Morning. University robotics labs and public science centres keep putting the same thing out to tender: a dexterous five-finger robotic hand, left, on a table stand, with a depth camera facing the visitor so that the hand can copy gestures. I want us to bid with one product, 200 a year. It has 19 joints and 12 motors. Each fingertip carries 1 kg, 5 kg over all five, and a straight finger presses with 10 N. Any joint crosses its range within 2 seconds. Neighbouring fingers fan out by 12 degrees or more, and the thumb swings round by at least 130. It feels touch at the fingertips and knows its driven joints' angles at switch-on. When the emergency stop cuts the supply, it must not drop what it holds.

Labs will take the hand off the stand and put it on an arm with their own adapter, so keep it under 1.25 kg, 340 mm from mounting face to longest fingertip, and 130 mm across the palm without the thumb. On the stand the wrist is at least 320 mm above the table. The whole thing stays under 720 mm high and 3.5 kg, on a foot that fits a 280 mm circle. Visitors will touch it: a 20 N tug at a fingertip mustn't pull it over. It runs eight hours a day indoors, moving about a third of the time. The host gives 24 V, 2.5 A at most, and CAN FD through one four-pin M8 connector to CiA 303-1. The camera is a RealSense D435: 90 x 25 x 25 mm, 1/4-20 thread below, USB-C at one end. Tenders also ask that the buyer's own technician can change a finger with hand tools.

We're a precision machine shop. Our mills have three axes, our injection press takes nothing longer than 80 mm, and two fitters do all the assembly.

---

**What the hand has to bear**

The worst case for a digit is 1 kg across a straight fingertip. The touch point lies 95.5 mm from the knuckle, 50.5 from the middle joint and 23.5 from the end joint.
- Knuckle: 9.81 N x 95.5 mm = 0.94 N m.
- Middle joint, which also drives the end joint: 9.81 x (50.5 + 23.5) = 0.73 N m.
- Thumb swing, 123 mm from the touch point: 1.21 N m.

**Twelve motors for nineteen joints**

1. Five digits with three bends each, three spreading fingers and the thumb's swing make 19 joints. Each digit gets two motors, for knuckle and middle joint. One motor swings the thumb and one spreads the fingers. The end joint follows the middle joint 1:1, and the middle finger does not spread.
2. The digits' motors sit in the palm and pull tendons. A 10 mm gear motor is 45 mm long. The first link has 45 mm between pivots, of which only 28.7 mm is solid body, so a motor in the finger does not fit.
3. Each digit is a module with its own gear case, two motors and drive board. With gear cases 22 mm wide, four stand side by side in a 113 mm palm. All five digits share links, pins, covers and pads, so a buyer stocks one set of finger spares.

**Keeping the grip when the power goes**

4. Each bending motor has a 25:1 head and turns a worm and a 24-tooth bronze wheel, 600:1 in all. The alternative is a brake on each motor. It adds 8 mm, but the little finger's motors end only 3.5 mm above the wrist board. Ten brakes would also draw 0.8 A at 15 V whenever the hand moves.
5. The worm's lead angle is 4.9 degrees. It locks while tooth friction stays above about 0.08. With MoS2 grease I expect 0.1 or a little less, so the margin is small and has to be tested. Before release the worm must get a finer lead, its angle set by the lowest friction measured on greased pairs. That means more and thinner wheel teeth, so their strength and the knuckle's time have to be worked out again.
6. The thumb swing has spur gears of 12, 22 and 52 teeth, which do not lock. This one motor has a power-off brake: 5 mN m x 160 x 4.33 = 3.5 N m against 1.21.

**Tendons that survive small pulleys**

7. The tendon is 0.8 mm UHMWPE braid that breaks at 1,100 N. The current limit pulls about 265 N. A knot keeps about half the strength, so the factor there is about 2. The drum is 9 tendon diameters across and the idler 8, which suits braid better than steel rope.
8. The middle joint's tendon passes behind the knuckle's axis. Its pull keeps the knuckle's tendon taut, but costs the knuckle two thirds of the middle joint's torque.
9. A crossed 0.5 mm tungsten rope bends the end joint. It carries about 60 N at 1 kg and breaks at 400. Three springs open each digit.

**Torque needed and given**

| Axis | Needed at 1 kg | Rated | Peak |
|---|---|---|---|
| Knuckle, with the tendon's share and spring | 1.46 N m | 0.78 | 1.78 |
| Middle joint, with springs | 0.75 N m | 0.54 | 1.23 |
| Thumb swing | 1.21 N m | 1.22 | 1.83 |
| Spread slider, all fingers loaded | 147 N | 134 | 240 |
| Spread slider, ring and little finger alone | 217 N | 134 | 240 |

Bending and spreading lift 1 kg for seconds only; after that the lead screw holds it, and the worms are to once they have their finer lead.

**One motor for a fan of fingers**

10. An M3 lead screw lifts a slider by 4 mm. Links join it to levers of 15.5 mm on index and ring finger and 8 mm on the little finger. They lean 14.9, 14.9 and 29.7 degrees, so the gaps open evenly. Under a sideways load on all fingers, index and ring cancel on the slider, and the little finger sets its force. With ring and little finger alone the forces add up to 217 N, which a limit of 200 N would miss by 8%. The limit is therefore 240 N; the motor can give 0.101 N m x 2 pi / 0.5 mm x 0.24 = 305 N. At 240 N slider and levers bear 480 MPa at most and yield at 750, and the lead screw's core of 4.5 mm2 bears 53. Its 2.3 mm tip presses on the bronze thrust block with 240 / 3.3 mm2 = 73 MPa, where a 2 mm tip would press with 100; the wear there is to be tested. If one finger is blocked, the screw of its long lever takes 240 x (1 + 15.5 / 6) = 860 N across, or 480 MPa, so the M2 x 5 screws are of class 12.9, which bears about 720.

**Feeling and knowing**

11. Magnets and Hall angle chips read knuckles, middle joints, swing and spread. Under each fingertip's silicone skin, a conductive electrode stands 0.3 mm over three capacitive pads.

**A stand that visitors pull at**

12. The stand is a welded aluminium drum, 247 mm across and 300 high, with a post and collar on top. To resist 20 N at 638 mm by weight alone, it needs 20 x 638 / 104 = 123 N, or 12.5 kg. That breaks the 3.5 kg limit, so the foot has four M4 threads for screwing it to the table.
13. The camera stands on a ball head on the drum, facing away from the hand's back. Its lead and the hand's both leave through the drum on the palm side.

**Power and leads**

14. The wrist board turns 24 V into 15 V for six drive boards. The controllers hold their sum to 3.2 A, or 48 W, which takes about 2.2 A from the host. Finger sensor leads run in a 3.6 mm lane through the middle of the links. The thumb's bus lead passes through its hollow swing gear.

**Making it**

- Frame and gear cases: 6061 aluminium, milled. Links and knuckles: 7075, for their thin arms. Pocket corners take the cutter's radius, so that our three-axis mills can cut them.
- Worms and swing gears: 42CrMo4, hardened. Wheels and most turned bushes: phosphor bronze.
- Levers, slider and pad carriers: laser-cut sheet.
- Link covers: injection-moulded PC-ABS, 1,000 of each kind a year. The longest is 58 mm, so it fits our press.
- Palm and back shells: laser-sintered PA12, 1.8 mm thick. They are too long for the press.
- Pads and fingertip skins: silicone, compression-moulded, so the injection press does not limit the 116 mm heel pad.
- Bought: motors, ball bearings, wrapped bushes, eyelets, magnets, springs' pins, connector, warning plate, camera and ball head.

**Putting it together**

1. Press bushes and pins into the links; bond in the tip board.
2. Slide worms with their bearings into the gear case, screw in the motors, and close the top.
3. Knot the tendons in their wheels; fit wheels, guard and axle, then saddle and drive board.
4. Join knuckle and links, thread and knot the tendons, then fit sensor leads, springs, covers and pads.
5. Fit spread drive, swing drive and thumb to the frame, then the four fingers, slider, levers and links.
6. Add the palm's sensor board, the wrist board and the wrist base, plug in, teach each axis its ends, and close the shells with four screws.
7. Set the hand into the collar with eight radial M4 screws.

To change a finger, the technician opens the shells, frees its lever or lock plate, unplugs one lead and removes three screws. On the index finger these lie bare. For the middle finger, the slider is run to its lower end and both neighbours' levers and links come off. For the ring finger, the palm's sensor board comes off, and the slider is run to one end and then the other. For the little finger, sensor board and slider both come out.

**Check against the brief**

- 19 joints, 12 motors: met.
- 1 kg a digit, 5 kg in all: met by working for lifting in seconds, above the continuous rating of bending and spreading. A sideways load on ring and little finger alone asks 217 N of the slider's 240. Holding rests on the worms' locking, which is missed until they have their finer lead, and is then to be tested.
- 10 N from a straight finger: 12 N worked out at the current limit; tendon friction to be tested.
- 2 seconds: open for the knuckle; met for the rest, 1.3 at top motor speed for the thumb swing. The knuckle takes 1.3 with 24 wheel teeth, but the worm's finer lead slows it: 36 teeth would take 1.3 x 36 / 24 = 1.95, which leaves next to nothing, at a speed the motor only reaches unloaded. The 25:1 head must then give way to a faster one, to be worked out with its torque. The middle joint would go from 0.9 to 1.4.
- Fan of 12 degrees: met, 14.8 at the smallest gap. Thumb swing of 130: met, 150. Near the palm the thumb cannot bend fully; it has all 90 degrees once swung forward.
- Touch and joint angles: provided; to be tested.
- Grip without power: missed for the bending joints until the worm has its finer lead. For that, friction has to be measured, and the wheel's teeth and the knuckle's time worked out again; the worms' locking, also under vibration, is then to be tested. The thumb's brake holds by working, and so does the lead screw: its 3.4 degrees lock above a friction of 0.05, and I expect about 0.1.
- Hand: 301 mm long (limit 340) and 116 mm across the palm over its heel pad (130), met. Mass about 1.0 to 1.1 kg, to be weighed.
- Stand: wrist at 364 mm (at least 320), height 638 mm (limit 720), foot 247 mm (280), all met. About 2.85 kg in all, to be weighed.
- 20 N tug: missed standing free, where it tips at about 4.6 N; met when screwed down, with 123 N at most on M4 threads 3 mm deep, or 4 MPa. Buyers have yet to be asked whether their tables may be drilled. Every stand is to leave our shop with four M4 x 50 screws, threaded to the head, and their washers. Less 1 mm for the washer, 3 for the rubber feet and 3 for the foot's thread, they reach through 43 mm of tabletop. A plate on the drum's top warns to screw the stand to the table before visitors may touch it.
- 24 V and 2.5 A: met, 2.2 A. M8 and CAN FD: met by layout, one four-pin socket to CiA 303-1.
- Eight hours a day: to be tested. I expect about 10 W in shells without vents; the boards cut motor current from 60 C. The life of tendons and worm wheels isn't shown, and needs an endurance run.
- Arm mounting: met by layout, four M4 on a 40 mm circle, through the lab's adapter.
- Camera: met by layout, on its 1/4-20 thread and facing the visitor.
- Changing a finger with hand tools: met by layout, but the little finger is slow to change, because the slider has to come out; time to be tested.
- 200 a year: processes chosen for it; fitters' hours not costed, so whether two can keep up has to be worked out.

The model does not have the worm's finer lead yet: it still has the 4.9 degree worm with its 24-tooth wheel.

Three weak spots remain. The worms have no slip clutch, so forcing a straight finger back from a bent knuckle with about 28 N at its tip can part a tendon at its knot; before release the drums need a clutch, or the tendons a stronger end. A visitor's finger can be pinched with 1.78 N m / 45 mm = 40 N at the middle joint, harder nearer the knuckle, and may stay caught without power; a lower current limit for shows and a release have to be worked out. The joints are unsealed, which suits clean, dry rooms only.

design.py (build123d, millimetres) builds the pieces and their assembly, and ends with product, the parts list, where each made piece names the folder of its shop programs. Its other words: bodies: what moves as one, the first standing still; joins: how the copies of a body hold; joints: a tree, each at 0 in the pose drawn; stops: copies that meet at the end of a range; loops: pins that close a linkage; couples: gears, screws, belts and cables; springs: their two ends; cables: drawn only; order: each copy with the way it comes from, and how far; show: about six seconds of the product at work; yearly: how many are made in a year; spec: the ratings, loads, sizes and flows of such a product; drives: what moves each axis; tools: tool points with their payload; harnesses: wires and cables with their ends, holds and runs, cut to length. Part 1 of 4:

FILE: design.py
"""Five-finger tendon hand (left), 19 joints and 12 motors, on its show stand with a depth camera."""
import functools
import math
from bisect import bisect
from collections import namedtuple
from itertools import accumulate

from build123d import *


# The hand's frame: x toward the thumb, y from the back to the palm, z up from the top of the red ring.
# A link's frame: origin on its own pivot, x along that pivot, y toward the pad, z toward the tip.
X, Y, Z = Vector(1, 0, 0), Vector(0, 1, 0), Vector(0, 0, 1)
CUT, KEEP = Mode.SUBTRACT, Mode.INTERSECT
SIDES = (1, -1)
FAR = 200  # past every edge of the hand

# ---- Skeleton
PROXIMAL, MIDDLE, DISTAL = 45, 27, 34
SPREAD_Z = -12  # spread pivot under the knuckle's axis
ROOTS = {"index": (39, 160), "middle": (14.5, 168), "ring": (-9.5, 158), "little": (-32, 143)}  # knuckle axes: x, z
FINGER_OPEN, THUMB_OPEN = -7, 3  # bend of the first link in the open hand
BEND = 90
SWING_X, SWING_Y, THUMB_Z = 8, 12, 96  # thumb's swing axis
SWING, SWING_NOW = 150, 36
LIFT, LIFT_NOW = 4, 1.5  # stroke of the spread slider

# ---- Standard parts: bore, outside, width
WORM_BEARING, THRUST_BEARING, TAIL_BEARING, SWING_BEARING = (4, 7, 2.5), (4, 9, 4), (4, 9, 4), (8, 12, 3.5)  # MR74, F4-9M, 684, MR128
PINION_BUSH, IDLER_BUSH = (5, 7, 5), (4, 5.5, 4)  # ISO 3547
PIN_D, BUSH_D, BUSH_L = 3, 4.5, 3  # ISO 3547 bush: a tendon loads a pivot with 250 N, three times what a ball bearing of this size bears
PITCH = {1.6: 0.35, 2: 0.4, 2.5: 0.45, 3: 0.5, 4: 0.7, 8: 0.5}
MAGNET_D, SPREAD_MAGNET_D, MAGNET_H, MAGNET_PLAY = 6, 3, 1.5, 0.05  # no magnetic steel lies round a magnet, to short its field
PRESS, HEAD_PRESS = 0.02, 0.03  # interference of pins and bushes, and of a pivot pin's head
RING_PLAY = 0.02  # of a ball bearing's rings, which are bonded or slide: a press fit would take up the play of bearings this small
BOND, PIVOT_PLAY, RUN = 0.03, 0.04, 0.05  # play for retaining compound, of a pin in its bush, and of running faces
TRIPOD_D, TRIPOD_PITCH = 6.35, 1.27  # 1/4-20 UNC, ISO 1222

# ---- Links, in layers from the middle out: wire lane, arm, tendon track, cheek
LANE, ARM, TRACK, CHEEK, LINK = 1.8, 3.1, 4.8, 5.0, 7.3
LINK_FACE, LANE_FLOOR, TRACK_FLOOR, WALL_BACK, SPINE_BACK = 3.6, 1.3, -5.3, -7.4, -9.7
ROOT_CLEAR, ROOT_TRACK_CLEAR, JOINT_CLEAR = 8.5, 12.6, 7.8  # from a pivot to the link's body
ROOT_FLANGE, ROOT_PULLEY, PIP_FLANGE, PIP_PULLEY, FLANGE, PULLEY = 7.4, 7, 5.7, 5, 4.9, 4  # radii
FLANGE_OFFSET = 0.35  # the knuckle's flange stands out on the tendon's side
CHEEK_R, KEEPER_R, PIP_KEEPER_R = 4.2, 4.7, 5.7  # a keeper is a cheek that stands as high as the tendon on the pulley beside it
LIP, LIP_R, LIP_OFFSET = 4.3, 6.6, 1.2  # a crescent that keeps the knuckle's tendon on its pulley
PIN_HEAD_D, PIN_HEAD_L, PIN_RIM, SHORT_BUSH_L, LONG_BUSH_NOSE = 7.5, 2.2, 0.3, 1.6, 4.1
IDLER_R, IDLER_FLANGE, IDLER_W, GROOVE_W = 3.2, 4, 1.8, 1.2
# Tendons: pre-stretched UHMWPE braid that breaks at 1100 N. 1 kg at a fingertip pulls 190 N, the current limit 265 N. No drum, pulley or eyelet bends it tighter than 8 diameters.
TENDON, KNOT_D, KNOT_SEAT = 0.8, 2.2, 2.4
ANCHOR, ANCHOR_HOLE, ANCHOR_X, KNOT_Y = (-3.3, -0.5), 1, 3.7, -4.2  # back and front of the block that a tendon's knot bears on
TENDON_SLOT, TENDON_FLOOR = (-CHEEK, -2.8), -2.7  # the middle joint's tendon runs in it along the first link
STRAND, BALL_D, BALL_SEAT = 0.5, 2, 2.1  # the end joint's tungsten rope and its swaged ends: it breaks at 400 N, 1 kg pulls 60 N, and its pulleys are 16 diameters
STRAND_ANGLE, STRAND_GAP, STRAND_LUG = 135, 1.1, (3.6, 1.6)  # seats of its balls, between a pulley and a lug
HORN_R, HORN_HALF, ROOT_HORN, OPEN_STOP = 1.7, 7, (-7.3, 5.6), 0.15  # first and middle link meet their stops 1 degree past open
HEEL_FROM, MIDDLE_HEEL, HEEL_SLOPE = 2.3, 21, 4
SPRING_PIN, SPRING_PIN_L, SPRING_NECK, SPRING_Y, SPRING_START = 1.5, 8, 1.1, -7.6, 2.8
SPRING_BAY, BAY_FLOOR, SPRING_SLOT, SLOT_FLOOR = -2.7, -4.3, 2, -5.1  # room for the knuckle's spring in the first link, and for the loop of the end joint's in the last
# Music wire. At full bend the loops bear 48% of its strength at most, and the coils 25%. The knuckle's spring opens with 30 N mm or more, against 20 from the weight
# of a finger held level; the springs of middle and end joint with 19 together, against 7.
Spring = namedtuple("Spring", "outer wire coils free")
KNUCKLE_SPRING, JOINT_SPRING = Spring(4.2, 0.6, 50, 36.6), Spring(3, 0.4, 49, 24.4)
WINDOW = (-6, LANE_FLOOR, 9.5, 36.2)  # for the joint board's sockets
SOCKET_Y = -2.35
LEAD_GRIP, ROOT_GRIP = (2.2, 3.8, 5), (-1.8, 6)  # bore, outside, length; its place in the first link
JOINT_BOARD_T, JOINT_BOARD_END, JOINT_BOARD_EDGE, HALL_Z = 0.8, 5, 2.4, 7.3
JOINT_BOARD_HOLES = [(-7.8, 10.4), (-7.8, 31)]
COVER_SCREW_X, COVER_SEAT, COVER_HEAD_Y, COVER_BOSS = -4.5, -5.5, -3, 3.4
COVER_SCREWS = {"Proximal": {16.5: 7, 28: 5.6}, "Middle": {13.5: 4.5}, "Distal": {10.7: 5.9}}  # z: depth of the cored hole
PAD_SCREW_Z = {"Proximal": (19, 29), "Middle": (12.5,), "Distal": (10.3,)}
CARRIER_T, CARRIER_KEY, CARRIER_KEY_X, CARRIER_SLOT = 1, 2, 4.5, 31.5
PAD_SEAT = LINK_FACE + CARRIER_T
TIP_START, TIP_SLOPE = (4.8, 14), 18  # where the fingertip's slanted face begins, and its angle
TIP_BOARD_W, TIP_BOARD_L, TIP_BOARD_T, TIP_SEAT = 11, 17, 0.8, -1.8
TIP_POCKET = (-4.3, 4.3, 13.3, 29)
TIP_LINK_END = 31.6

# ---- Covers and pads
COVER_HALF, COVER_WALL, COVER_R, COVER_DRAFT = 8.6, 1.1, 3.5, 0.7
COVER_EDGE, COVER_BACK, TIP_BACK = 4.4, -11.1, -12.5
ROOT_CHEEK_R, PIP_CHEEK_R, DIP_CHEEK_R, SEAM = 7.3, 5.8, 4.8, 0.6
CAP_X, CAP_TAPER = 9.5, 30  # raised caps over the pivots
RIDGE = [(-12, -13.2, -15.6), (4, -13.2, -15.6), (19, -12.9, -15.1), (28, -12, -13.2), (36, -11.3, -11.6), (44, -11.1, -11.2), (56, -11.1, -11.2)]  # z, shoulder, crest
NOTCH_HALF, NOTCH_TOP = 4.4, 13.7
MIDDLE_COVER_START = [(-14, 0.5), (-2.4, 6)]
TIP_R, TIP_EDGE_R = 7, 3
NAIL_Y, NAIL_FROM, NAIL_COVE_R, NAIL_DEPTH = -7.6, 13, 2.2, 0.35  # the cove that sets the nail off from the fingertip
PAD_ROWS = {"Proximal": [(13, 6.8), (19.5, 11.8), (24.5, 11.8), (37, 6.2)],  # z, height
            "Middle": [(7.8, 7.2), (9.3, 9.2), (15.5, 9.2), (19.2, 5.8)],
            "Distal": [(4.6, 5.6), (9, 7.9), (11.5, 7.9), (13.4, 6.8)]}
PAD_R, RIB_PITCH, RIB_DEPTH = 1.8, 2, 0.4
SKIN_W, SKIN_L, SKIN_CROWN = 14.4, 19, 1.6
ELECTRODE_Y, ELECTRODE_D, ELECTRODE_T, ELECTRODE_GAP, ELECTRODE_FOOT, ELECTRODE_PCD, ELECTRODE_SQUEEZE = 9, 8.6, 0.6, 0.3, 1.5, 6.4, 0.1

# ---- Drive module, from the knuckle's axis
HOUSING_HALF, HOUSING_BACK, HOUSING_FACE, HOUSING_TOP, HOUSING_FOOT = 11, -16.5, 5.5, -17.5, -40
LUG_R, LUG_FOOT, LUG_BACK, LUG_FACE, LUG_PLAY, THRUST_D = 3.4, 4.5, -5.8, 1.6, 0.6, 6.8
EAR_X, EAR_Z, EAR_R, EAR_WAY_FLOOR = -5.9, -12.8, 0.8, -1.2  # the lug's shoulder, which holds an eyelet
KNUCKLE_BACK, LEVER_SEAT, KNUCKLE_FACE, KNUCKLE_FLOOR, KNUCKLE_WAIST, KNUCKLE_R, GUSSET_TOP = -10, 8.4, 9.4, -8, -10.3, 4, -3
GUIDE_D, GUIDE_BORE, GUIDE_L, GUIDE_FLARE = 3, 1.2, 4.5, 4  # ceramic eyelets
GUIDE_MOUTH = GUIDE_D + 2 * KNUCKLE_R - GUIDE_L  # the knuckle is countersunk down to its eyelet, so that a spread finger's tendon touches only ceramic
MCP_GUIDE, PIP_GUIDE = (3.5, 5.3, SPREAD_Z), (-4.2, -0.7, -12.8)  # beside the spread pivot, each on its tendon's straight way from drum to pulley
MOTOR_X, MOTOR_Y, MOTOR_FACE, MOTOR_STEP, WHEEL_Z, MESH_SPAN = 5.5, -11, -46.5, -4.8, -30, 10.75
WHEEL_Y = MOTOR_Y + MESH_SPAN
Motor = namedtuple("Motor", "d head can tail shaft flats")  # the tail is the encoder, and the swing motor's brake
GEAR_MOTOR, SWING_MOTOR = Motor(10, 13, 25, 7, 2, 1.5), Motor(12, 20, 25, 15, 3, 2.4)
NOSE_D, NOSE_L, NOSE_ROOM, SHAFT_L, SHAFT_SOCKET = 8, 3, 4.6, 7.5, 3.1
LEDGE = 7.3  # from a motor's face to the seat of its thrust bearing
MODULE, WORM_MODULE, BACKLASH, WHEEL_TEETH = 0.5, 0.6, 0.06, 24
WORM_PITCH_D, WORM_THREAD, WORM_NECK, WORM_FLOAT = 7, 8, 5, 0.1
WORM_LEAD = math.pi * WORM_MODULE
LEAD_ANGLE = math.degrees(math.atan(WORM_MODULE / WORM_PITCH_D))
WHEEL_D, WHEEL_W, WHEEL_BOSS, THROAT_SHIFT, AXLE_D = 16, 3.8, 4.6, 0.7, 3  # at the wheel's faces its teeth stand that many modules further out
SPOOL_D, SPOOL_FLANGE_D, SPOOL_X, KNOT_FLOOR = 7.2, 9, 2.1, 4.6
THREADING_D, THREADING_ANGLE = 2.5, -25  # a tendon is drawn in and out through this port in the housing's side
POCKET_X, POCKET_HALF, POCKET_FLOOR, MESH_HALF, MESH_FLOOR, BAY_HALF, CUTTER_R = (3.1, 7.9), 8.7, -5.9, 6.4, -8.7, 5.7, 1.6
GUARD_BORE, GUARD_PLAY, GUARD_WEB, GUARD_OPENING = 9.4, 0.2, 0.9, (-58, 75)
RETAINER_HALF, RETAINER_T, RETAINER_SCREWS, CAP_SPIGOT, CAP_PLAY, CAP_FRONT, CAP_SCREW_Y = 2.2, 1.5, (-14.3, -7.7), 1, 0.08, -1.9, -4.8
MODULE_SCREWS = [(9.2, -20.8), (-9.2, -20.8), (0, -37.6)]
DRIVE_BOARD_Y, DRIVE_BOARD_T, DRIVE_BOARD_HALF, DRIVE_BOARD_TOP, DRIVE_BOARD_FOOT = -17.3, 1, 10.8, -25, -80
DRIVE_BOARD_HOLES = [(0, -28), (0, -61)]
SENSOR_SOCKET_X, SENSOR_SOCKET_Z, MOTOR_SOCKET_X, MOTOR_SOCKET_Z, BUS_SOCKET_Z = 6.6, -28.3, 5.8, -76.7, -67.3
BOSS_D, SADDLE_L, SADDLE_WALL = 4.2, 6, 1

# ---- Thumb cradle and swing drive
SWING_AXIS_Y, THUMB_ROOT_Y, THUMB_ROOT_Z = -12, 15.5, -26.5  # in the module's frame
TRUNNION_D, TRUNNION_TOP, SWING_JOURNAL = 8.8, -9.5, SWING_BEARING[0] - RING_PLAY
SWING_FLOAT = 0.5  # the lower bearing locates the thumb; the upper one's outer ring may slide this far either way, more than the stack between the brackets strays
PLATE_HALF, PLATE_FACE, PLATE_GAP, SPINE_HALF, SPINE_Y, JOG_Z = 12.2, 8, (-34.6, -24), 6, (-4.5, -0.5), -43
PLATE_ARCH = -22  # over the thumb's pulley and tendon
GEAR_Z, GEAR_W, GEAR_BORE = 18.5, 4, 6
GEAR_TEETH, IDLER_TEETH, PINION_TEETH, PINION_SHIFT = 52, 22, 12, 0.3
GEAR_SCREW, GEAR_DOWELS, GEAR_DOWEL_L, GEAR_DOWEL_SEAT = (0, 8.2), [(s * 6.5, 6.6) for s in SIDES], 8, 4.5  # from the swing axis; the dowels centre the gear and carry its torque, 140 N each at most
FOOT_HALF, FOOT_Y, FOOT_T = 9.2, (-8, -2.8), 6.5  # the cradle's foot, which holds them
CRADLE_FOOT = GEAR_Z + GEAR_W - THUMB_Z + THUMB_ROOT_Z
BRACKET_T, BRACKET_R, BRACKET_SCREW, BRACKET_WING = 5.5, 7.6, 11.5, 14.5
BLOCK_T, BLOCK_AXIS, SWING_BLOCK_AXIS, BLOCK_R, BLOCK_HALF, BLOCK_SCREW, SWING_SCREW_Z = 10, 6, 5.3, 5.6, 9, 6.6, 2.2
IDLER_SPAN, PINION_SPAN = MODULE * (GEAR_TEETH + IDLER_TEETH) / 2, MODULE * ((IDLER_TEETH + PINION_TEETH) / 2 + PINION_SHIFT)
PINION_Y = HOUSING_FACE - SWING_BLOCK_AXIS
IDLER_X = SWING_X - math.sqrt(IDLER_SPAN ** 2 - (SWING_Y - PINION_Y) ** 2)
PINION_X = IDLER_X - PINION_SPAN
PINION_NECK, IDLER_SEAT = 0.5, 5
SWING_MOTOR_Z = GEAR_Z + GEAR_W + PINION_NECK + BLOCK_T
LOW_SEAT, HIGH_SEAT = GEAR_Z - 1, THUMB_Z - THUMB_ROOT_Z + TRUNNION_TOP  # inner faces of the swing bearings
LOW_BRACKET = LOW_SEAT + SWING_FLOAT  # its bearing lies on the seat's shoulder

# ---- Spread drive
LEVERS = {"index": -15.5, "ring": 15.5, "little": 8}
STRIP_T, LEVER_R, LEVER_TAIL, ROD_L, ROD_R, ROD_T, LOCK_L = 2.5, 2.6, 6, 17, 2.6, 1.5, 11
PIVOT_D, END_PLAY, GUIDE_HEAD = 3, 0.2, (5.5, 0.6)
SPREAD_MOTOR_X, SPREAD_MOTOR_Z, LEAD_SCREW_L, LEAD_THREAD, LEAD_TIP_D = -36.5, 84, 22.4, (8.6, 18.9), 2.3
NUT_Z, NUT_L, NUT_SCREW, NUT_HALF, THRUST_Z = 98, 5, 5.2, 7.5, 108.6
SLIDER_GUIDES = [(-9.5, 134), (-23.3, 70)]  # further apart along the stroke than the nut is from the index's link
ROD_MAGNET = 5.4  # from a link's lower eye: at half stroke, the little finger's lies level with its Hall chip
SLIDER = [(-44, NUT_Z, 1), (-27.1, NUT_Z, 2), (-27.1, 62, 2), (-19.5, 62, 2), (-19.5, 114.5, 3), (-13.4, 116, 1), (-11.6, 119.3, 3), (9, 119.3, 4), (26.5, 127.5, 2),
          (26.5, 135, 2), (18, 137.8, 4), (2.4, 137.8, 1), (2.4, 134.6, 2), (-3, 134.6, 2), (-3, 137.8, 1), (-16, 137.8, 1), (-16, 135, 2), (-17.4, 132, 2), (-17.4, 123.4, 1.9), (-28, 123.4, 3),
          (-28, NUT_Z + NUT_L, 2.5), (-44, NUT_Z + NUT_L, 1)]  # at one end of its stroke or the other, it lays bare each screw of ring and middle finger
KEY_WAY_D = 5
SENSOR_BOARD_Z, SPACER_D, SPACER_L = 121.5, 3.2, 7

# ---- Palm frame and wrist
FRAME_BACK, FRAME_FACE, THUMB_PASS = -4, LEVER_SEAT, -0.8
DECK_TOP, DECK_UNDER = 3, -1
FRAME = [(-19, DECK_TOP), (19, DECK_TOP), (29, 12, 4), (46, 31, 6), (51, 43, 6), (51, 142.5, 2), (27, 142.5, 3.2), (27, 150.5, 2), (2, 150.5, 2), (2, 140.5, 3.2), (-21.5, 140.5, 2),
         (-21.5, 125.5, 3.2), (-45, 125.5, 2), (-51, 118, 4), (-51, 43, 6), (-46, 31, 6), (-29, 12, 4)]
FRAME_WINDOW = [(-11, LOW_SEAT, 3.2), (23, LOW_SEAT, 3.2), (23, 76), (25, 78, 3.2), (25, 112.6, 3.2), (-10, 112.6, 3.2), (-10, 78, 3.2), (-8, 76),
                (-8, 37.5, 3.2), (-5, 34, 2), (-5, 27.5, 2), (-11, 24, 3.2)]
FRAME_POCKETS = [[(0, LOW_SEAT), (-29.5, LOW_SEAT, 3.2), (-45.7, 35, 3.2), (-45.7, 105, 2), (-60, 105), (-60, 160), (60, 160), (60, 117.5), (-11, 117.5), (-11, 108), (0, 108)],
                 [(20, 20), (31.5, 20, 3.2), (44.5, 35, 3.2), (44.5, 72.5, 3.2), (20, 72.5), (20, 47), (29, 47, 2), (29, 41, 2), (20, 41)]]
WIRE_WINDOWS = [(-41, -32, 30.5, 38), (-19.5, -13, 110.5, 115.5)]
LIGHTENING = [(29.5, 41, 50, 69), (-29, -21, 42, 60)]
WHEEL_WINDOW, MOTOR_TROUGH = 6.3, 3.3  # half length and half width
LEVER_RELIEF = 0.4
FOOT_SCREWS = [(s * 12, y) for s in SIDES for y in (-1, 5.4)]
THUMB_CABLE_NOTCH, NOTCH_R = (5.5, 7.6), 3.5
PALM_BOARD = (-34, 121)  # the sixth drive board: its module origin
WRIST_BOARD, WRIST_BOARD_T = (-24, 29, 11, 48), 1.6
WRIST_BOARD_HOLES = [(-21, 14), (26, 14), (26, 44)]
NODE_SOCKETS = {"little": ("J2", -20.7, 37, 270), "ring": ("J3", -9.5, 44.7, 180), "middle": ("J4", 10, 44.7, 180), "index": ("J5", 19, 44.7, 180),  # x, z, turn
                "palm": ("J6", -20.7, 28, 270), "thumb": ("J7", 18, 16.4, 0)}
INLET_PINS = ["+24V", "CANH", "GND", "CANL"]  # CAN on M8, CiA 303-1
BUS_PINS, SENSOR_PINS, BRAKE_PINS = ["+15V", "GND", "CANH", "CANL"], ["+3V3", "GND", "SDA", "SCL"], ["+15V", "BRAKE"]
MOTOR_PINS = {n: [f"M{n}A", f"M{n}B", "+3V3", "GND", f"E{n}A", f"E{n}B"] for n in (1, 2)}
WRIST_SOCKET = (-4, -8.3)
WRIST_D, SPIGOT_D, WRIST_BORE = 46, 42, 33
DOWEL_D, DOWEL_L, DOWEL_SEAT, DOWEL_R = 2, 8, 4.5, 18.6

# ---- Shells: z, x from and to, y from and to, fullness (palm, back), widest line
SHELL_WALL, PANEL_T, GAP = 1.8, 0.9, 0.1
HEEL = [(0, -26.5, 26.5, -26.5, 26.5, (2, 2), 0), (7, -29.5, 29.5, -27, 27.5, (2.2, 2.1), -1), (15, -37, 37, -27.5, 28.5, (2.7, 2.4), -3), (23, -44.5, 44.5, -28, 28.5, (3.1, 2.8), -5),
        (31, -51, 51, -28, 28.5, (3.4, 3.2), -7), (39, -55, 55, -28, 28.5, (3.5, 3.6), -9), (50, -56.5, 56.5, -28, 28.5, (3.5, 4), -10), (80, -56.5, 56.5, -28, 28.5, (3.5, 4), -10),
        (112, -56.5, 56.5, -28, 24, (4, 4), -10)]
BACK_ROWS = HEEL + [(126, -56.5, 56.5, -28, 20, (4, 4), -10), (138, -55, 56, -28, 12, (4, 3.6), -12), (147, -50.5, 55, -27.5, 4, (3, 3.2), -14), (153, -44, 53.5, -27, -2, (3, 3), -16),
                    (160, -33, 49, -26, -8, (2.6, 2.6), -18), (166, -18, 41, -25, -12, (2.4, 2.4), -19), (171, -3, 31, -23.5, -15, (2.2, 2.2), -19.5), (173.5, 7, 22, -21.5, -18, (2, 2), -19.7)]
PALM_ROWS = HEEL + [(126, -56.5, 56.5, -28, 23, (4, 4), -10), (144, -56, 56, -28, 20, (4.5, 4), -10), (164, -55, 55, -28, 17, (4.5, 4), -10)]
SHELL_SEAM = [(4, -10), (4, 14, 25), (-7, 42, 25), (-7, FAR)]  # y, z
HOOD_Y, HOOD_FROM = -17.5, (137, 150)  # the back shell alone rises behind the knuckles
PALM_TOP = [(-70, 122), (-24, 133, 4), (-19, 147, 4), (0, 148, 4), (5, 158, 4), (25, 158, 4), (30, 150, 4), (70, 146)]
KNUCKLE_SLOT, KNUCKLE_SLOT_R = (-47, 51, 15), 8  # x from and to, and y; its corners leave the shell its wall
THUMB_SLOT, THUMB_SLOT_R, THUMB_SLOT_HALF, MODULE_SWEEP = (78.5, 110.5), 24.5, 10.5, 14.5
PANEL = [(14.3, -2), (15, 8), (19.5, 19), (28, 30), (36, 41), (39.5, 56)], [(39.5, 121), (33, 136), (19, 144.3), (0, 147)]
PANEL_RIM, PANEL_RIM_DEPTH = 1.3, 0.4  # the sunk border round the panel
SHELL_SCREWS, PALM_SCREW = [(-48, 100), (-48, 52), (48, 52)], (44, 115.2)
SHELL_POST_D, SHELL_SEAT = 7, 2.6
HEEL_STUDS, STUD_D, BARB_D = [(-30, 68), (30, 68), (-24, 36), (28, 36), (-10, 52)], 3, 4
HEEL_PAD_EDGE, HEEL_PAD_T, HEEL_RIB = [(3, 77), (3, 38.5), (9, 25)], 1.8, 3  # y, z
HEEL_BLEND, HEEL_LIP = 7, 0.8  # the pad's upper edge thins out toward the shell

# ---- Collar and stand
RING_D, RING_H = 54, 4
COLLAR_D, COLLAR_H, COLLAR_FLANGE_H = 48, 13, 10
COLLAR_SCREW_Z, COLLAR_SCREW_FROM = -10.7, 6
POST_H, POST_FLARE = 37, 22
POST_LAND = 0.5  # the flare ends in a land, not a feather edge
POST_BORE, POST_PCD = 30, 40
DRUM_D = 247
DRUM_H, DRUM_WALL, DRUM_PLATE, DRUM_OPENING, FOOT_H, FOOT_PCD, FEET = 300, 1.5, 3, 190, 3, 226, 8
HEAD_AT, HEAD_H, CAMERA_YAW, KNOB_YAW = (-12, -81), 32, -5, 18
CAMERA_W, CAMERA_H, CAMERA_DEPTH = 90, 25, 25
LENSES, BEZEL, CAMERA_SOLE = (-33, -11, 18, 34), 2.6, (60, 16, 0.6)
LEAD_HOLE, GROMMET, PORT_GROMMET = (-8, -60), (14, 10, DRUM_PLATE), (20, 16, DRUM_WALL)  # hole, bore, panel
DRUM_SLOT_W, DRUM_SLOT_H = 80, 10  # at the foot of the drum, on the little finger's side
TIE_MOUNT, TIE_MOUNT_H, TIE_MOUNTS = 19, 4.5, [(18, 62), (34, 36)]  # strain relief of both leads, under the drum's top
WARNING_PLATE, WARNING_AT = (70, 22, 0.5), (0, 88)  # on the drum's top, read from the side where the leads leave
HAND_Z = DRUM_H + POST_H + COLLAR_FLANGE_H + COLLAR_H + RING_H


# ---- Sketches and features
def rect(u0, u1, v0, v1, r=0):
    with BuildSketch(mode=Mode.PRIVATE) as s:
        with Locations(((u0 + u1) / 2, (v0 + v1) / 2)):
            RectangleRounded(abs(u1 - u0), abs(v1 - v0), r) if r else Rectangle(abs(u1 - u0), abs(v1 - v0))
    return s.sketch


def disc(r, *centres):
    with BuildSketch(mode=Mode.PRIVATE) as s:
        with Locations(*(centres or [(0, 0)])):
            Circle(r)
    return s.sketch


def polar(centre, r, angle):
    return (centre[0] + r * math.cos(math.radians(angle)), centre[1] + r * math.sin(math.radians(angle)))


def outline(*corners):
    """A polygon through (u, v); a third number rounds that corner."""
    with BuildSketch(mode=Mode.PRIVATE) as s:
        Polygon(*[c[:2] for c in corners], align=None)
        for c in corners:
            if len(c) > 2 and c[2]:
                fillet(s.vertices().sort_by_distance((*c[:2], 0))[0], c[2])
    return s.sketch


def band(*circles):
    """The outline of a band stretched round circles (u, v, radius), listed anticlockwise; radius 0 is a corner."""
    leave = [math.degrees(math.atan2(b[1] - a[1], b[0] - a[0]) - math.acos((a[2] - b[2]) / math.dist(a[:2], b[:2]))) for a, b in zip(circles, circles[1:] + circles[:1])]
    with BuildSketch(mode=Mode.PRIVATE) as s:
        with BuildLine():
            for k, (a, b) in enumerate(zip(circles, circles[1:] + circles[:1])):
                if a[2]:
                    CenterArc(a[:2], a[2], leave[k - 1], (leave[k] - leave[k - 1]) % 360)
                Line(polar(a, a[2], leave[k]), polar(b, b[2], leave[k]))
        make_face()
    return s.sketch


def tip_diameter(teeth, shift=0, module=MODULE, helix=0):
    return module * (teeth / math.cos(math.radians(helix)) + 2 + 2 * shift)


def gear(teeth, shift=0, module=MODULE, helix=0):
    """Involute teeth of 20 degrees, the first on +x."""
    tip, slope = tip_diameter(teeth, shift, module, helix) / 2, math.radians(20)
    middle, pitch, root = tip - module, tip - (1 + shift) * module, tip - 2.25 * module
    base = pitch * math.cos(slope)
    roll = lambda r: math.tan(math.acos(min(base / r, 1))) - math.acos(min(base / r, 1))
    half = lambda r: math.degrees((math.pi / 2 + 2 * shift * math.tan(slope)) / teeth - BACKLASH / 2 / pitch + roll(pitch) - roll(r) + (r == root) * 0.1 * module / r)
    with BuildSketch(mode=Mode.PRIVATE) as s:
        with BuildLine():
            for k in range(teeth):
                on = lambda r, side, k=k: polar((0, 0), r, 360 * k / teeth + side * half(r))
                ThreePointArc(on(root, -1), on(middle, -1), on(tip, -1))
                Line(on(tip, -1), on(tip, 1))
                ThreePointArc(on(tip, 1), on(middle, 1), on(root, 1))
                Line(on(root, 1), on(root, -1, k + 1))
        make_face()
    return s.sketch


def extrude_x(sketch, x0, x1, mode=Mode.ADD):
    """A sketch in (y, z), from x0 to x1."""
    return extrude(Plane.YZ.offset(min(x0, x1)) * sketch, abs(x1 - x0), dir=X, mode=mode)


def extrude_y(sketch, y0, y1, mode=Mode.ADD):
    """A sketch in (x, z), from y0 to y1."""
    return extrude(Plane.XZ.offset(-min(y0, y1)) * sketch, abs(y1 - y0), dir=Y, mode=mode)


def extrude_z(sketch, z0, z1, mode=Mode.ADD):
    """A sketch in (x, y), from z0 to z1."""
    return extrude(Plane.XY.offset(min(z0, z1)) * sketch, abs(z1 - z0), dir=Z, mode=mode)


def turned(*profile, on=Plane.XY, mode=Mode.ADD):
    """A profile in (diameter, z), revolved about the plane's normal."""
    return revolve(on * (Plane.XZ * outline(*[(p[0] / 2, *p[1:]) for p in profile])), Axis(on.origin, on.z_dir), mode=mode)


Bore = namedtuple("Bore", "kind at way d depth pilot pilot_depth mouth")


def drilled(at, way, d, depth, mouth=0):
    return Bore("drill", at, way, d, depth, d, depth, mouth)


def counterbored(at, way, d, depth):
    return Bore("flat", at, way, d, depth, d, depth, 0)


def reamed(at, way, d, depth, pilot_depth=0, step=0.2, lead=0.3):
    return Bore("ream", at, way, d, depth, d - step, pilot_depth or depth, d + 2 * lead if lead else 0)


def tapped(at, way, d, depth, blind=True):
    return Bore("tap", at, way, d, depth, d - PITCH[d], depth + 3 * PITCH[d] * blind, 0)


def seat(at, way, bearing, through):
    """A reamed bearing seat with a shoulder for the outer ring."""
    return reamed(at, way, bearing[1] + RING_PLAY, bearing[2] + SWING_FLOAT, through, step=0.5 + RING_PLAY, lead=0.2)


def lead_in(at, way, d):
    """A chamfer on the far mouth of a through hole."""
    return Bore("chamfer", at, way, d, 0.3, d, 0.3, d + 0.4)


def bore(holes):
    for h in holes:
        mouth = [(h.mouth, 0), (h.d, (h.mouth - h.d) / 2)] if h.mouth else [(h.d, 0)]
        pilot = [(h.pilot, h.depth), (h.pilot, h.pilot_depth)] if h.pilot_depth > h.depth else []
        turned((0, 0), *mouth, (h.d, h.depth), *pilot, (0, h.pilot_depth), on=Plane(h.at, z_dir=h.way), mode=CUT)


# ---- Sculpted bodies
UPRIGHT = Plane((0, 0, 0), x_dir=Z, z_dir=Y)


def cross_section(z, x0, x1, y0, y1, fullness, mid):
    """The body's outline at one height: two superellipses that meet on its widest line."""
    x, half, edges = (x0 + x1) / 2, (x1 - x0) / 2, []
    for high, power in zip((y1 - mid, y0 - mid), fullness):
        turns = [k * math.pi / 400 for k in range(401)]
        rise = [abs(math.sin(t)) ** (2 / power) if 0 < k < 400 else 0 for k, t in enumerate(turns)]
        fine = [Vector(z, x + half * math.copysign(abs(math.cos(t)) ** (2 / power), math.cos(t)), mid + high * r) for t, r in zip(turns, rise)]
        run = [0, *accumulate((b - a).length for a, b in zip(fine, fine[1:]))]
        spots = [(bisect(run, s := run[-1] * k / 12) - 1, s) for k in range(1, 12)]
        points = [fine[0], *(fine[i] + (fine[i + 1] - fine[i]) * ((s - run[i]) / (run[i + 1] - run[i])) for i, s in spots), fine[-1]]
        ways = [Vector(0, 0, way * high).normalized() * (run[-1] / 12) for way in SIDES]
        edges.append(Edge.make_spline(points, ways, parameters=list(range(13)), scale=False))
    return UPRIGHT * Wire(edges)


def even(rows, count=26):
    """Rows at even steps, on curves that pass through the given ones and never overshoot them."""
    flat = [(*r[:5], *r[5], r[6]) for r in rows]
    steps = [math.hypot(b[0] - a[0], max(abs(v - u) for u, v in zip(a[1:5], b[1:5]))) for a, b in zip(flat, flat[1:])]
    rates = [[(v - u) / h for u, v in zip(a, b)] for a, b, h in zip(flat, flat[1:], steps)]
    slopes = [rates[0], *([2 * p * q / (p + q) if p * q > 0 else 0 for p, q in zip(a, b)] for a, b in zip(rates, rates[1:])), rates[-1]]
    out = []
    for i in range(count):
        s, k = i * sum(steps) / (count - 1), 0
        while k < len(steps) - 1 and s > steps[k]:
            s, k = s - steps[k], k + 1
        t, h = s / steps[k], steps[k]
        r = [(1 + 2 * t) * (1 - t) ** 2 * a + t * (1 - t) ** 2 * h * p + t * t * (3 - 2 * t) * b + t * t * (t - 1) * h * q for a, b, p, q in zip(flat[k], flat[k + 1], slopes[k], slopes[k + 1])]
        out.append((*r[:5], (r[5], r[6]), r[7]))
    return out


@functools.cache
def sculpted(rows, wall):
    slope = lambda k, i: (rows[min(k + 1, len(rows) - 1)][i] - rows[max(k - 1, 0)][i]) / (rows[min(k + 1, len(rows) - 1)][0] - rows[max(k - 1, 0)][0])
    inset = [(r[0] - (k == 0 and wall != 0), *(r[i] + wall * math.hypot(1, slope(k, i)) * (1 if i % 2 else -1) for i in range(1, 5)), *r[5:]) for k, r in enumerate(rows)]
    return Solid.make_loft([cross_section(*r) for r in even(inset)])


def body(rows, wall=0):
    """A smooth solid through the rows; with a wall, the room inside it."""
    return sculpted(tuple(rows), wall)


# ---- Links
TIP_PLANE = Plane((0, *TIP_START), x_dir=-X, z_dir=(0, *polar((0, 0), 1, TIP_SLOPE)))  # its y runs toward the tip
PIP_HORN, LINK_HORN = (SPRING_Y, PROXIMAL + SPRING_START), (SPRING_Y, MIDDLE + SPRING_START)  # spring pins of the first link, and of the other two


def bush_holes(x0, x1, z):
    """The seats of a pivot's two bushes, reamed in line."""
    return [reamed((x1, 0, z), -X, BUSH_D, x1 - x0, lead=0.2), lead_in((x0, 0, z), X, BUSH_D)]


def pivot_holes(x0, y, z, side=1):
    """The seats of a pivot pin's head and of its shank, reamed in line from that side."""
    head, inward = (side * LINK, y, z), -side * X
    return [reamed(head, inward, PIN_HEAD_D, LINK - CHEEK, lead=PIN_RIM), reamed(head, inward, PIN_D, LINK - x0, lead=0), lead_in((side * x0, y, z), -inward, PIN_D)]


def pin_hole(side, x, at, depth):
    """For the grooved pin that a return spring is hooked on."""
    return drilled((side * x, *at), -side * X, SPRING_PIN, depth)


def dress_holes(link):
    """The screws of a link's cover and pad."""
    spots = [(COVER_SCREW_X, LINK_FACE, z) for z in COVER_SCREWS[link]]
    return [*[h for at in spots for h in (counterbored(at, -Y, 3.5, LINK_FACE - COVER_HEAD_Y), drilled(at, -Y, 1.8, LINK_FACE - COVER_SEAT))],
            *[tapped((0, LINK_FACE, z), -Y, 1.6, LINK_FACE - LANE_FLOOR, blind=False) for z in PAD_SCREW_Z[link]]]


def cover_notch(link):
    for z in COVER_SCREWS[link]:
        extrude_y(rect(-LINK - 1, 0, z - COVER_BOSS / 2 - 0.2, z + COVER_BOSS / 2 + 0.2), -FAR, COVER_SEAT, CUT)


def hub(side, z, toward, pulley=PULLEY, flange=FLANGE):
    """A flanged pulley on its arm, which runs to the link's body."""
    extrude_x(disc(flange, (0, z)), side * LANE, side * ARM)
    arm = [(LINK_FACE, 0), (LINK_FACE, JOINT_CLEAR), (WALL_BACK, JOINT_CLEAR), (WALL_BACK, 4.6), (-PULLEY, 1.2)]
    extrude_x(outline(*[(y, z + toward * along) for y, along in arm]), side * LANE, side * ARM)
    extrude_x(disc(pulley, (0, z)), side * ARM, side * TRACK)


def knot_place(side, pulley):
    return side * ANCHOR_X, KNOT_Y, pulley + ANCHOR_HOLE / 2 + RUN


def anchor_holes(side, pulley):
    """A tendon is threaded through the first as it leaves its pulley; its knot is drawn into the second, which is open to the side and the back."""
    x, y, z = knot_place(side, pulley)
    return [drilled((x, ANCHOR[0], z), Y, ANCHOR_HOLE, ANCHOR_HOLE - ANCHOR[0]), counterbored((side * TRACK, y, z), -side * X, KNOT_SEAT, KNOT_D)]


def ball_seat(z, toward):
    return counterbored((TRACK, *polar((0, z), PULLEY + STRAND_GAP / 2, toward * STRAND_ANGLE)), -X, BALL_SEAT, BALL_SEAT)


def strand_lug(z, toward):
    length, thickness = STRAND_LUG
    extrude_x(Pos(0, z) * Rot(0, 0, toward * STRAND_ANGLE) * rect(PULLEY + STRAND_GAP, PULLEY + STRAND_GAP + thickness, -length / 2, length / 2, 0.4), ARM, TRACK)


PROXIMAL_HOLES = [*bush_holes(-ARM, TRACK, 0), *bush_holes(-LINK, TRACK, PROXIMAL), *dress_holes("Proximal"), pin_hole(1, TRACK, PIP_HORN, TRACK - LANE),
                  *[tapped((TRACK, *at), -X, 1.6, TRACK - LANE, blind=False) for at in JOINT_BOARD_HOLES], *anchor_holes(1, ROOT_PULLEY), ball_seat(PROXIMAL, -1)]
ROOT_STOP = ROOT_HORN[1] + SPRING_PIN / 2 + OPEN_STOP


def root_flange(r, offset=0):
    """The plate that a root hub stands on; its back edge is the stop of the open finger."""
    with BuildSketch(mode=Mode.PRIVATE) as s:
        add(band((offset, 0, r), (LINK_FACE, ROOT_CLEAR, 0), (ANCHOR[0], ROOT_CLEAR, 0)))
        add(rect(SPINE_BACK, 0, ROOT_STOP, ROOT_CLEAR))
        fillet(s.vertices().sort_by_distance((-TRACK, ROOT_STOP, 0))[0], CUTTER_R)
    return s.sketch


def make_proximal_link():
    end = PROXIMAL - JOINT_CLEAR
    with BuildPart() as p:
        extrude_x(rect(SPINE_BACK, LINK_FACE, ROOT_CLEAR, end), -TRACK, ARM)
        extrude_x(rect(SPINE_BACK, LINK_FACE, ROOT_TRACK_CLEAR, end) + rect(SPINE_BACK, ANCHOR[1], ROOT_CLEAR, end), ARM, TRACK)
        extrude_x(rect(WALL_BACK, LINK_FACE, ROOT_CLEAR, end), -LINK, -TRACK)
        extrude_y(rect(*TENDON_SLOT, 0, PROXIMAL), TENDON_FLOOR, FAR, CUT)
        extrude_x(root_flange(ROOT_FLANGE, FLANGE_OFFSET), LANE, ARM)
        extrude_x(root_flange(IDLER_FLANGE), -LANE, -ARM)
        extrude_x(rect(SPINE_BACK, TRACK_FLOOR, ROOT_STOP, ROOT_CLEAR), -ARM, -TRACK)  # the stop bears on the spring's pin beside the cheek
        extrude_x(disc(ROOT_PULLEY) + rect(*ANCHOR, 0, ROOT_CLEAR), ARM, TRACK)
        extrude_x(disc(LIP_R, (LIP_OFFSET, 0)), LIP, TRACK)
        hub(1, PROXIMAL, -1)  # fixed pulley of the crossed strand
        strand_lug(PROXIMAL, -1)
        extrude_x(outline((SPINE_BACK, end), (-PULLEY, end), (-PULLEY, PIP_HORN[1]), (SPRING_Y - 1.4, PIP_HORN[1])), LANE, ARM)
        extrude_x(disc(HORN_R, PIP_HORN), LANE, TRACK)
        extrude_x(band((0, PROXIMAL, PIP_KEEPER_R), (WALL_BACK, end, 0), (LINK_FACE, end, 0)), -LINK, -CHEEK)
        extrude_y(rect(-LANE, LANE, 0, PROXIMAL), -FAR, LANE_FLOOR, CUT)
        extrude_y(rect(SPRING_BAY, 0, 0, PROXIMAL), -FAR, BAY_FLOOR, CUT)
        extrude_x(rect(*WINDOW, CUTTER_R), 0, TRACK, CUT)
        cover_notch("Proximal")
        bore(PROXIMAL_HOLES)
    return p.part


MIDDLE_HOLES = [*pivot_holes(-TRACK, 0, 0), *pivot_holes(-LINK, 0, MIDDLE), *dress_holes("Middle"), pin_hole(1, LINK, LINK_HORN, 2 * LINK), *anchor_holes(-1, PIP_PULLEY)]


def make_middle_link():
    end, heel = MIDDLE - JOINT_CLEAR, MIDDLE_HEEL
    with BuildPart() as p:
        extrude_x(rect(WALL_BACK, LINK_FACE, JOINT_CLEAR, end), -CHEEK, ARM)
        extrude_x(rect(WALL_BACK, TRACK_FLOOR, JOINT_CLEAR, heel), -CHEEK, CHEEK)
        extrude_x(outline((SPINE_BACK, JOINT_CLEAR), (WALL_BACK, JOINT_CLEAR), (WALL_BACK, heel), (SPINE_BACK, heel - HEEL_SLOPE)), -TRACK, TRACK)
        extrude_x(rect(SPINE_BACK, WALL_BACK, SPRING_START + HORN_R + OPEN_STOP, JOINT_CLEAR), HEEL_FROM, TRACK)  # meets the first link's horn: the stop of the open joint
        back = [(WALL_BACK, heel, 0), (WALL_BACK, JOINT_CLEAR, 0)]
        extrude_x(band((0, MIDDLE, KEEPER_R), *back, (0, 0, KEEPER_R)), CHEEK, LINK)
        extrude_x(band((0, MIDDLE, CHEEK_R), *back, (CHEEK_R, JOINT_CLEAR, 0)), -LINK, -CHEEK)
        for side in SIDES:  # horns for the pin that both joint springs are hooked on
            extrude_x(band((0, MIDDLE, CHEEK_R), (*LINK_HORN, HORN_R), (WALL_BACK, heel, 0)), side * CHEEK, side * LINK)
        extrude_x(rect(LINK_FACE, FAR, -FAR, FAR), -LINK, LINK, CUT)
        extrude_x(disc(KEEPER_R, (0, 0), (0, MIDDLE)), CHEEK, LINK)  # eyes round the pins' heads
        hub(-1, 0, 1, PIP_PULLEY, PIP_FLANGE)
        extrude_x(rect(*ANCHOR, 0, JOINT_CLEAR), -ARM, -TRACK)
        extrude_y(rect(-LANE, LANE, 0, MIDDLE), -FAR, LANE_FLOOR, CUT)
        cover_notch("Middle")
        bore(MIDDLE_HOLES)
    return p.part


DISTAL_HOLES = [*bush_holes(-TRACK, TRACK, 0), *dress_holes("Distal"), ball_seat(0, 1), pin_hole(1, LINK, LINK_HORN, 2 * LINK)]


def make_distal_link():
    back, start = (v - HORN_R for v in LINK_HORN)  # of the rib that holds the spring's pin
    with BuildPart() as p:
        extrude_x(outline((LINK_FACE, JOINT_CLEAR), (LINK_FACE, TIP_LINK_END), (back, TIP_LINK_END), (back, start), (WALL_BACK, start, CUTTER_R), (WALL_BACK, JOINT_CLEAR)), -LINK, LINK)
        extrude_y(outline((-LINK, JOINT_CLEAR), (LINK, JOINT_CLEAR), (LINK, TIP_LINK_END, 4.5), (-LINK, TIP_LINK_END, 4.5)), -FAR, FAR, KEEP)
        extrude(TIP_PLANE.offset(TIP_SEAT) * rect(-FAR, FAR, -2, FAR), 10, mode=CUT)  # seat of the sensor board
        for side in SIDES:
            hub(side, 0, 1)
        strand_lug(0, 1)
        extrude_y(rect(*TIP_POCKET, CUTTER_R), TRACK_FLOOR, FAR, CUT)
        extrude_y(rect(*TIP_POCKET[:3], start, CUTTER_R), -FAR, TRACK_FLOOR, CUT)
        extrude_y(rect(-SPRING_SLOT, SPRING_SLOT, TIP_POCKET[2], FAR), -FAR, SLOT_FLOOR, CUT)
        extrude_y(rect(-LANE, LANE, 0, TIP_POCKET[2] + 1), -FAR, LANE_FLOOR, CUT)
        cover_notch("Distal")
        bore(DISTAL_HOLES)
    return p.part


PIVOT_PIN = [(0, -LINK), (PIN_D - 0.6, -LINK), (PIN_D - PIVOT_PLAY, 0.5 - LINK), (PIN_D - PIVOT_PLAY, LINK - PIN_HEAD_L), (PIN_HEAD_D - 0.2, LINK - PIN_HEAD_L), (PIN_HEAD_D + HEAD_PRESS, LINK - PIN_HEAD_L + 0.2),
             (PIN_HEAD_D + HEAD_PRESS, LINK - PIN_RIM + HEAD_PRESS / 2), (PIN_HEAD_D + 2 * PIN_RIM, LINK), (0, LINK)]
MAGNET_POCKET = counterbored((0, 0, LINK), -Z, MAGNET_D + MAGNET_PLAY, MAGNET_H)


def make_pivot_pin():
    """It runs through the whole joint and is borne at both ends. Its head is pressed in as far as its rim, and a drift on its tip takes it out."""
    with BuildPart() as p:
        turned(*PIVOT_PIN)
        bore([MAGNET_POCKET])
    return p.part


LONG_BUSH_L = TRACK + LANE - 0.1
SHORT_BUSH = [(0, 0), (BUSH_D - 0.2, 0), (BUSH_D + PRESS, 0.2), (BUSH_D + PRESS, SHORT_BUSH_L), (0, SHORT_BUSH_L)]
LONG_BUSH = [(0, 0), (LONG_BUSH_NOSE, 0), (LONG_BUSH_NOSE, LONG_BUSH_L - BUSH_L - 0.3), (BUSH_D + PRESS, LONG_BUSH_L - BUSH_L), (BUSH_D + PRESS, LONG_BUSH_L), (0, LONG_BUSH_L)]


def pin_bore(length):
    return reamed((0, 0, 0), Z, PIN_D, length, lead=0.1)


def bronze_bush(profile):
    with BuildPart() as p:
        turned(*profile)
        bore([pin_bore(profile[-1][1])])
    return p.part


def make_short_bush():
    return bronze_bush(SHORT_BUSH)


def make_long_bush():
    """It spans the wire lane, so that the middle link's hub is shut in between its nose and the first link's cheek."""
    return bronze_bush(LONG_BUSH)


def tendon_groove(root, flange, z):
    """Round at its bottom; root and flange are radii."""
    r = GROOVE_W / 2
    revolve(Plane.XZ * band((root + r, z, r), (flange + r, z, r)), Axis.Z, mode=CUT)


def make_tendon_idler():
    with BuildPart() as p:
        extrude_z(disc(IDLER_FLANGE), 0, IDLER_W)
        tendon_groove(IDLER_R, IDLER_FLANGE, IDLER_W / 2)
        bore([pin_bore(IDLER_W)])
    return p.part


# The ends of each spring, in the frame of the link that it opens. Two loops lie side by side on one pin.
KNUCKLE_SPRING_PINS = [Vector((SPRING_BAY + LANE) / 2, *horn) for horn in (ROOT_HORN, PIP_HORN)]
JOINT_SPRING_PINS = Vector(0.15, SPRING_Y, SPRING_START), Vector(-0.3, *LINK_HORN)


def fitted_length(spring, pins):
    return round((pins[1] - pins[0]).length + SPRING_NECK + spring.wire, 2)


def extension_spring(spring, pins):
    length, mean = fitted_length(spring, pins), spring.outer - spring.wire
    with BuildPart() as p:
        turned((mean - spring.wire, mean - spring.wire), (spring.outer, mean - spring.wire), (spring.outer, length - mean + spring.wire), (mean - spring.wire, length - mean + spring.wire))
        for centre, way in ((mean / 2, 1), (length - mean / 2, -1)):
            loop = [band((0, centre, r), (0, centre + way * FAR, r)) for r in (mean / 2 + spring.wire / 3, mean / 2 - spring.wire / 2 + 0.01)]
            extrude_y((loop[0] - loop[1]) & rect(-FAR, FAR, centre - mean, centre + mean), -spring.wire / 2, spring.wire / 2)
    return p.part


def make_knuckle_spring():
    return extension_spring(KNUCKLE_SPRING, KNUCKLE_SPRING_PINS)


def make_joint_spring():
    return extension_spring(JOINT_SPRING, JOINT_SPRING_PINS)


# ---- Link covers: each is its outer form less its room, which is open toward the pad
def cover_half(y, wall):
    return COVER_HALF - wall + (y - WALL_BACK) * math.tan(math.radians(COVER_DRAFT))

def cover_section(z, shoulder, crest, wall):
    """A U with round shoulders and a ridge along its back."""
    top, r = 30 + wall, COVER_R - wall
    knee, flat = (cover_half(shoulder + COVER_R, wall), shoulder + COVER_R), (COVER_HALF - COVER_R + 0.6, shoulder + wall + 0.05)
    flip = lambda q: (-q[0], q[1])
    bend = polar((COVER_HALF - COVER_R, shoulder + COVER_R), r, -45)
    ridge = (3.1 - 0.3 * wall, wall + crest + 0.22 * (shoulder - crest))
    flat = (flat[0] - 0.5 * wall, flat[1])
    with BuildSketch(Plane.XY.offset(z), mode=Mode.PRIVATE) as s:
        with BuildLine():
            Polyline(knee, (cover_half(top, wall), top), (-cover_half(top, wall), top), flip(knee))
            ThreePointArc(flip(knee), flip(bend), flip(flat))
            Spline(flip(flat), flip(ridge), (0, crest + wall), ridge, flat)
            ThreePointArc(flat, bend, knee)
        make_face()
    return s.sketch


def cover_form(link, wall=0):
    with BuildPart() as p:
        if link == "Proximal":
            loft([cover_section(*row, wall) for row in RIDGE])
        elif link == "Middle":
            extrude(cover_section(-12, COVER_BACK, COVER_BACK - 0.1, wall), MIDDLE + 24, dir=Z)
        else:
            half, end = cover_half(TIP_BACK + wall, wall), DISTAL - wall
            plan = outline((-half, -16), (half, -16), (half, end, TIP_R - wall), (-half, end, TIP_R - wall))
            extrude(Plane.XZ.offset(-TIP_BACK - wall) * plan, -42, taper=-COVER_DRAFT)
            fillet([e for e in p.faces().sort_by(Axis.Y)[0].edges() if e.center().Z > -15], TIP_EDGE_R - wall)
    return p.part


def cap(sketch):
    """A raised cap over a pivot, on both sides of a cover."""
    start = COVER_HALF - 0.2
    one = extrude(Plane.YZ.offset(start) * sketch, CAP_X - start, dir=X, taper=CAP_TAPER, mode=Mode.PRIVATE)
    add([one, one.mirror(Plane.YZ)])


def nail_line(z):
    """The curved seam across the back of the end joint: all that lies short of it."""
    return band((0, z - 13, 13), (0, -FAR, 13))


def nail_cove():
    """It runs round the fingertip, and fades out along both flanks."""
    out, end = cover_half(NAIL_Y, 0) + NAIL_COVE_R, DISTAL + NAIL_COVE_R - NAIL_DEPTH
    right = [(out + RUN, NAIL_Y, NAIL_FROM), (out - NAIL_DEPTH - GAP, NAIL_Y, end)]
    with BuildPart() as p:
        with BuildLine() as path:
            FilletPolyline(*right, *[(-x, y, z) for x, y, z in right[::-1]], radius=TIP_R + NAIL_COVE_R - NAIL_DEPTH)
        with BuildSketch(Plane(path.line @ 0, x_dir=Y, z_dir=path.line % 0)):
            Circle(NAIL_COVE_R)
        sweep()
    return p.part


@functools.cache
def cover_outside(link):
    with BuildPart() as p:
        add(cover_form(link))
        if link == "Proximal":
            with BuildSketch(mode=Mode.PRIVATE) as side:
                add(outline((COVER_EDGE, 0), (COVER_EDGE, 34.5, 2), (PIP_CHEEK_R - 0.1, 38, 2), (PIP_CHEEK_R - 0.1, PROXIMAL), (-2.4, PROXIMAL + 5.2), (-18, PROXIMAL - 2.3), (-18, 1), (-9, 1, 2), (-5, -5)))
                add(disc(ROOT_CHEEK_R))
                add(disc(PIP_CHEEK_R, (0, PROXIMAL)))
            extrude_y(rect(-NOTCH_HALF, NOTCH_HALF, -FAR, NOTCH_TOP, 1.5), -FAR, 0, CUT)  # shows the return spring
            cap(band((0, 0, 5.8), (-1, 12, 4.6)))
            cap(band((0, PROXIMAL + 0.4, 4.6), (-0.7, PROXIMAL - 5.3, 5.7)))
            extrude_x(side.sketch, -FAR, FAR, KEEP)
        elif link == "Middle":
            extrude_x(outline((COVER_EDGE, 7.2, 0.8), (COVER_EDGE, MIDDLE - 6, 0.8), (0, MIDDLE - 5), (-3.6, MIDDLE - 3.9), (-8, MIDDLE - 1.6), (-9, MIDDLE + 1), (-14, MIDDLE + 1), *MIDDLE_COVER_START), -FAR, FAR, KEEP)
            extrude_y(nail_line(MIDDLE + 0.3), -FAR, FAR, KEEP)
            extrude_x(disc(PIP_CHEEK_R + SEAM), -FAR, FAR, CUT)
            extrude_x(disc(DIP_CHEEK_R + SEAM, (0, MIDDLE)), -FAR, FAR, CUT)
        else:
            with BuildSketch(mode=Mode.PRIVATE) as side:
                add(outline((TIP_START[0] - 0.1, 0), TIP_START, polar(TIP_START, 25, 90 + TIP_SLOPE), (-14, DISTAL + 4), (-14, -1), (-8, -1), (-3.2, -3.4)))
                add(disc(DIP_CHEEK_R))
            extrude_x(side.sketch, -FAR, FAR, KEEP)
            extrude_y(nail_line(0.3 + SEAM), -FAR, -9, CUT)
            cap(disc(4.4))
            add(nail_cove(), mode=CUT)
    return p.part


def cover_boss(link, z, cored):
    """The boss that a cover's screw forms its thread in."""
    with BuildPart() as p:
        turned((1.3, 0), (COVER_BOSS - 0.17, 0), (COVER_BOSS, 9), (0, 9), (0, cored), (1.2, cored), on=Plane((COVER_SCREW_X, COVER_SEAT, z), z_dir=-Y))
        add(cover_form(link, COVER_WALL / 2), mode=KEEP)
    return p.part


def link_cover(link):
    with BuildPart() as p:
        add(cover_outside(link))
        add(cover_form(link, COVER_WALL), mode=CUT)
        for z, cored in COVER_SCREWS[link].items():
            add(cover_boss(link, z, cored))
    return p.part


def make_proximal_cover():
    return link_cover("Proximal")


def make_middle_cover():
    return link_cover("Middle")


def make_distal_cover():
    return link_cover("Distal")


def carrier_keys(link):
    """Holes in a carrier that the pad's silicone fills."""
    z = (PAD_ROWS[link][0][0] + PAD_ROWS[link][-1][0]) / 2
    return disc(CARRIER_KEY / 2, *[(side * CARRIER_KEY_X, z) for side in SIDES])


def pad_carrier(link):
    """The primed plate that a pad is moulded on, and that its screws clamp. The cover's edges flank it. Its x and y are the link's x and z."""
    with BuildPart() as p:
        extrude_z(rect(-LINK, LINK, PAD_ROWS[link][0][0], PAD_ROWS[link][-1][0]), 0, CARRIER_T)
        extrude_z(carrier_keys(link) + disc(0.9, *[(0, z) for z in PAD_SCREW_Z[link]]), 0, CARRIER_T, CUT)
        if link == "Proximal":  # the middle joint's tendon rises through it
            extrude_z(rect(*TENDON_SLOT, CARRIER_SLOT, FAR, 1), 0, CARRIER_T, CUT)
    return p.part


CARRIER_PLANE = Plane((0, PAD_SEAT, 0), x_dir=X, z_dir=-Y)


def make_proximal_carrier():
    return pad_carrier("Proximal")


def make_middle_carrier():
    return pad_carrier("Middle")


def make_distal_carrier():
    return pad_carrier("Distal")


def link_pad(link):
    rows = PAD_ROWS[link]
    with BuildPart() as p:
        loft([Plane.XY.offset(z) * outline((-LINK, LINK_FACE), (LINK, LINK_FACE), (LINK - 0.2, top, PAD_R), (0.2 - LINK, top, PAD_R)) for z, top in rows], ruled=True)
        extrude_y(rect(-FAR, FAR, 0, FAR), 0, PAD_SEAT, CUT)
        extrude_y(carrier_keys(link), LINK_FACE, PAD_SEAT)
        for k in range(1, round((rows[-1][0] - rows[0][0]) / RIB_PITCH)):  # grip ribs
            z = rows[0][0] + k * RIB_PITCH
            (z0, y0), (z1, y1) = next(pair for pair in zip(rows, rows[1:]) if pair[1][0] > z)
            top = y0 + (y1 - y0) * (z - z0) / (z1 - z0)
            extrude_x(outline((top - RIB_DEPTH, z), (top + 1, z - 0.8), (top + 1, z + 0.8)), -FAR, FAR, CUT)
        bore([counterbored((0, PAD_SEAT, z), Y, 3.5, 10) for z in PAD_SCREW_Z[link]])
    return p.part


def make_proximal_pad():
    return link_pad("Proximal")


def make_middle_pad():
    return link_pad("Middle")


def make_distal_pad():
    return link_pad("Distal")


def tongue(width, start, end, r):
    return outline((-width / 2, start, 0.6), (width / 2, start, 0.6), (width / 2, end, r), (-width / 2, end, r))


def make_tip_skin():
    with BuildPart() as p:
        extrude_z(tongue(SKIN_W, 0.2, SKIN_L, 6), TIP_SEAT + TIP_BOARD_T, 0)
        loft([tongue(SKIN_W - 1.4, 0.4, SKIN_L - 0.6, 5.5), Plane.XY.offset(SKIN_CROWN) * tongue(SKIN_W - 4, 0.7, SKIN_L - 2.4, 4.2)])
        bore([counterbored((0, ELECTRODE_Y, TIP_SEAT + TIP_BOARD_T), Z, ELECTRODE_D, ELECTRODE_GAP + ELECTRODE_T - ELECTRODE_SQUEEZE)])
    return p.part


ELECTRODE_FEET = [polar((0, ELECTRODE_Y), ELECTRODE_PCD / 2, 90 + 120 * k) for k in range(3)]


def make_tip_electrode():
    """Carbon-filled, conductive silicone. The skin presses its feet on the board's ground pads; a load closes the air gap over the three sensing pads between them, and then spreads it on the solder mask that insulates them."""
    with BuildPart() as p:
        extrude_z(disc(ELECTRODE_FOOT / 2, *ELECTRODE_FEET), 0, ELECTRODE_GAP)
        extrude_z(disc(ELECTRODE_D / 2, (0, ELECTRODE_Y)), ELECTRODE_GAP, ELECTRODE_GAP + ELECTRODE_T)
    return p.part
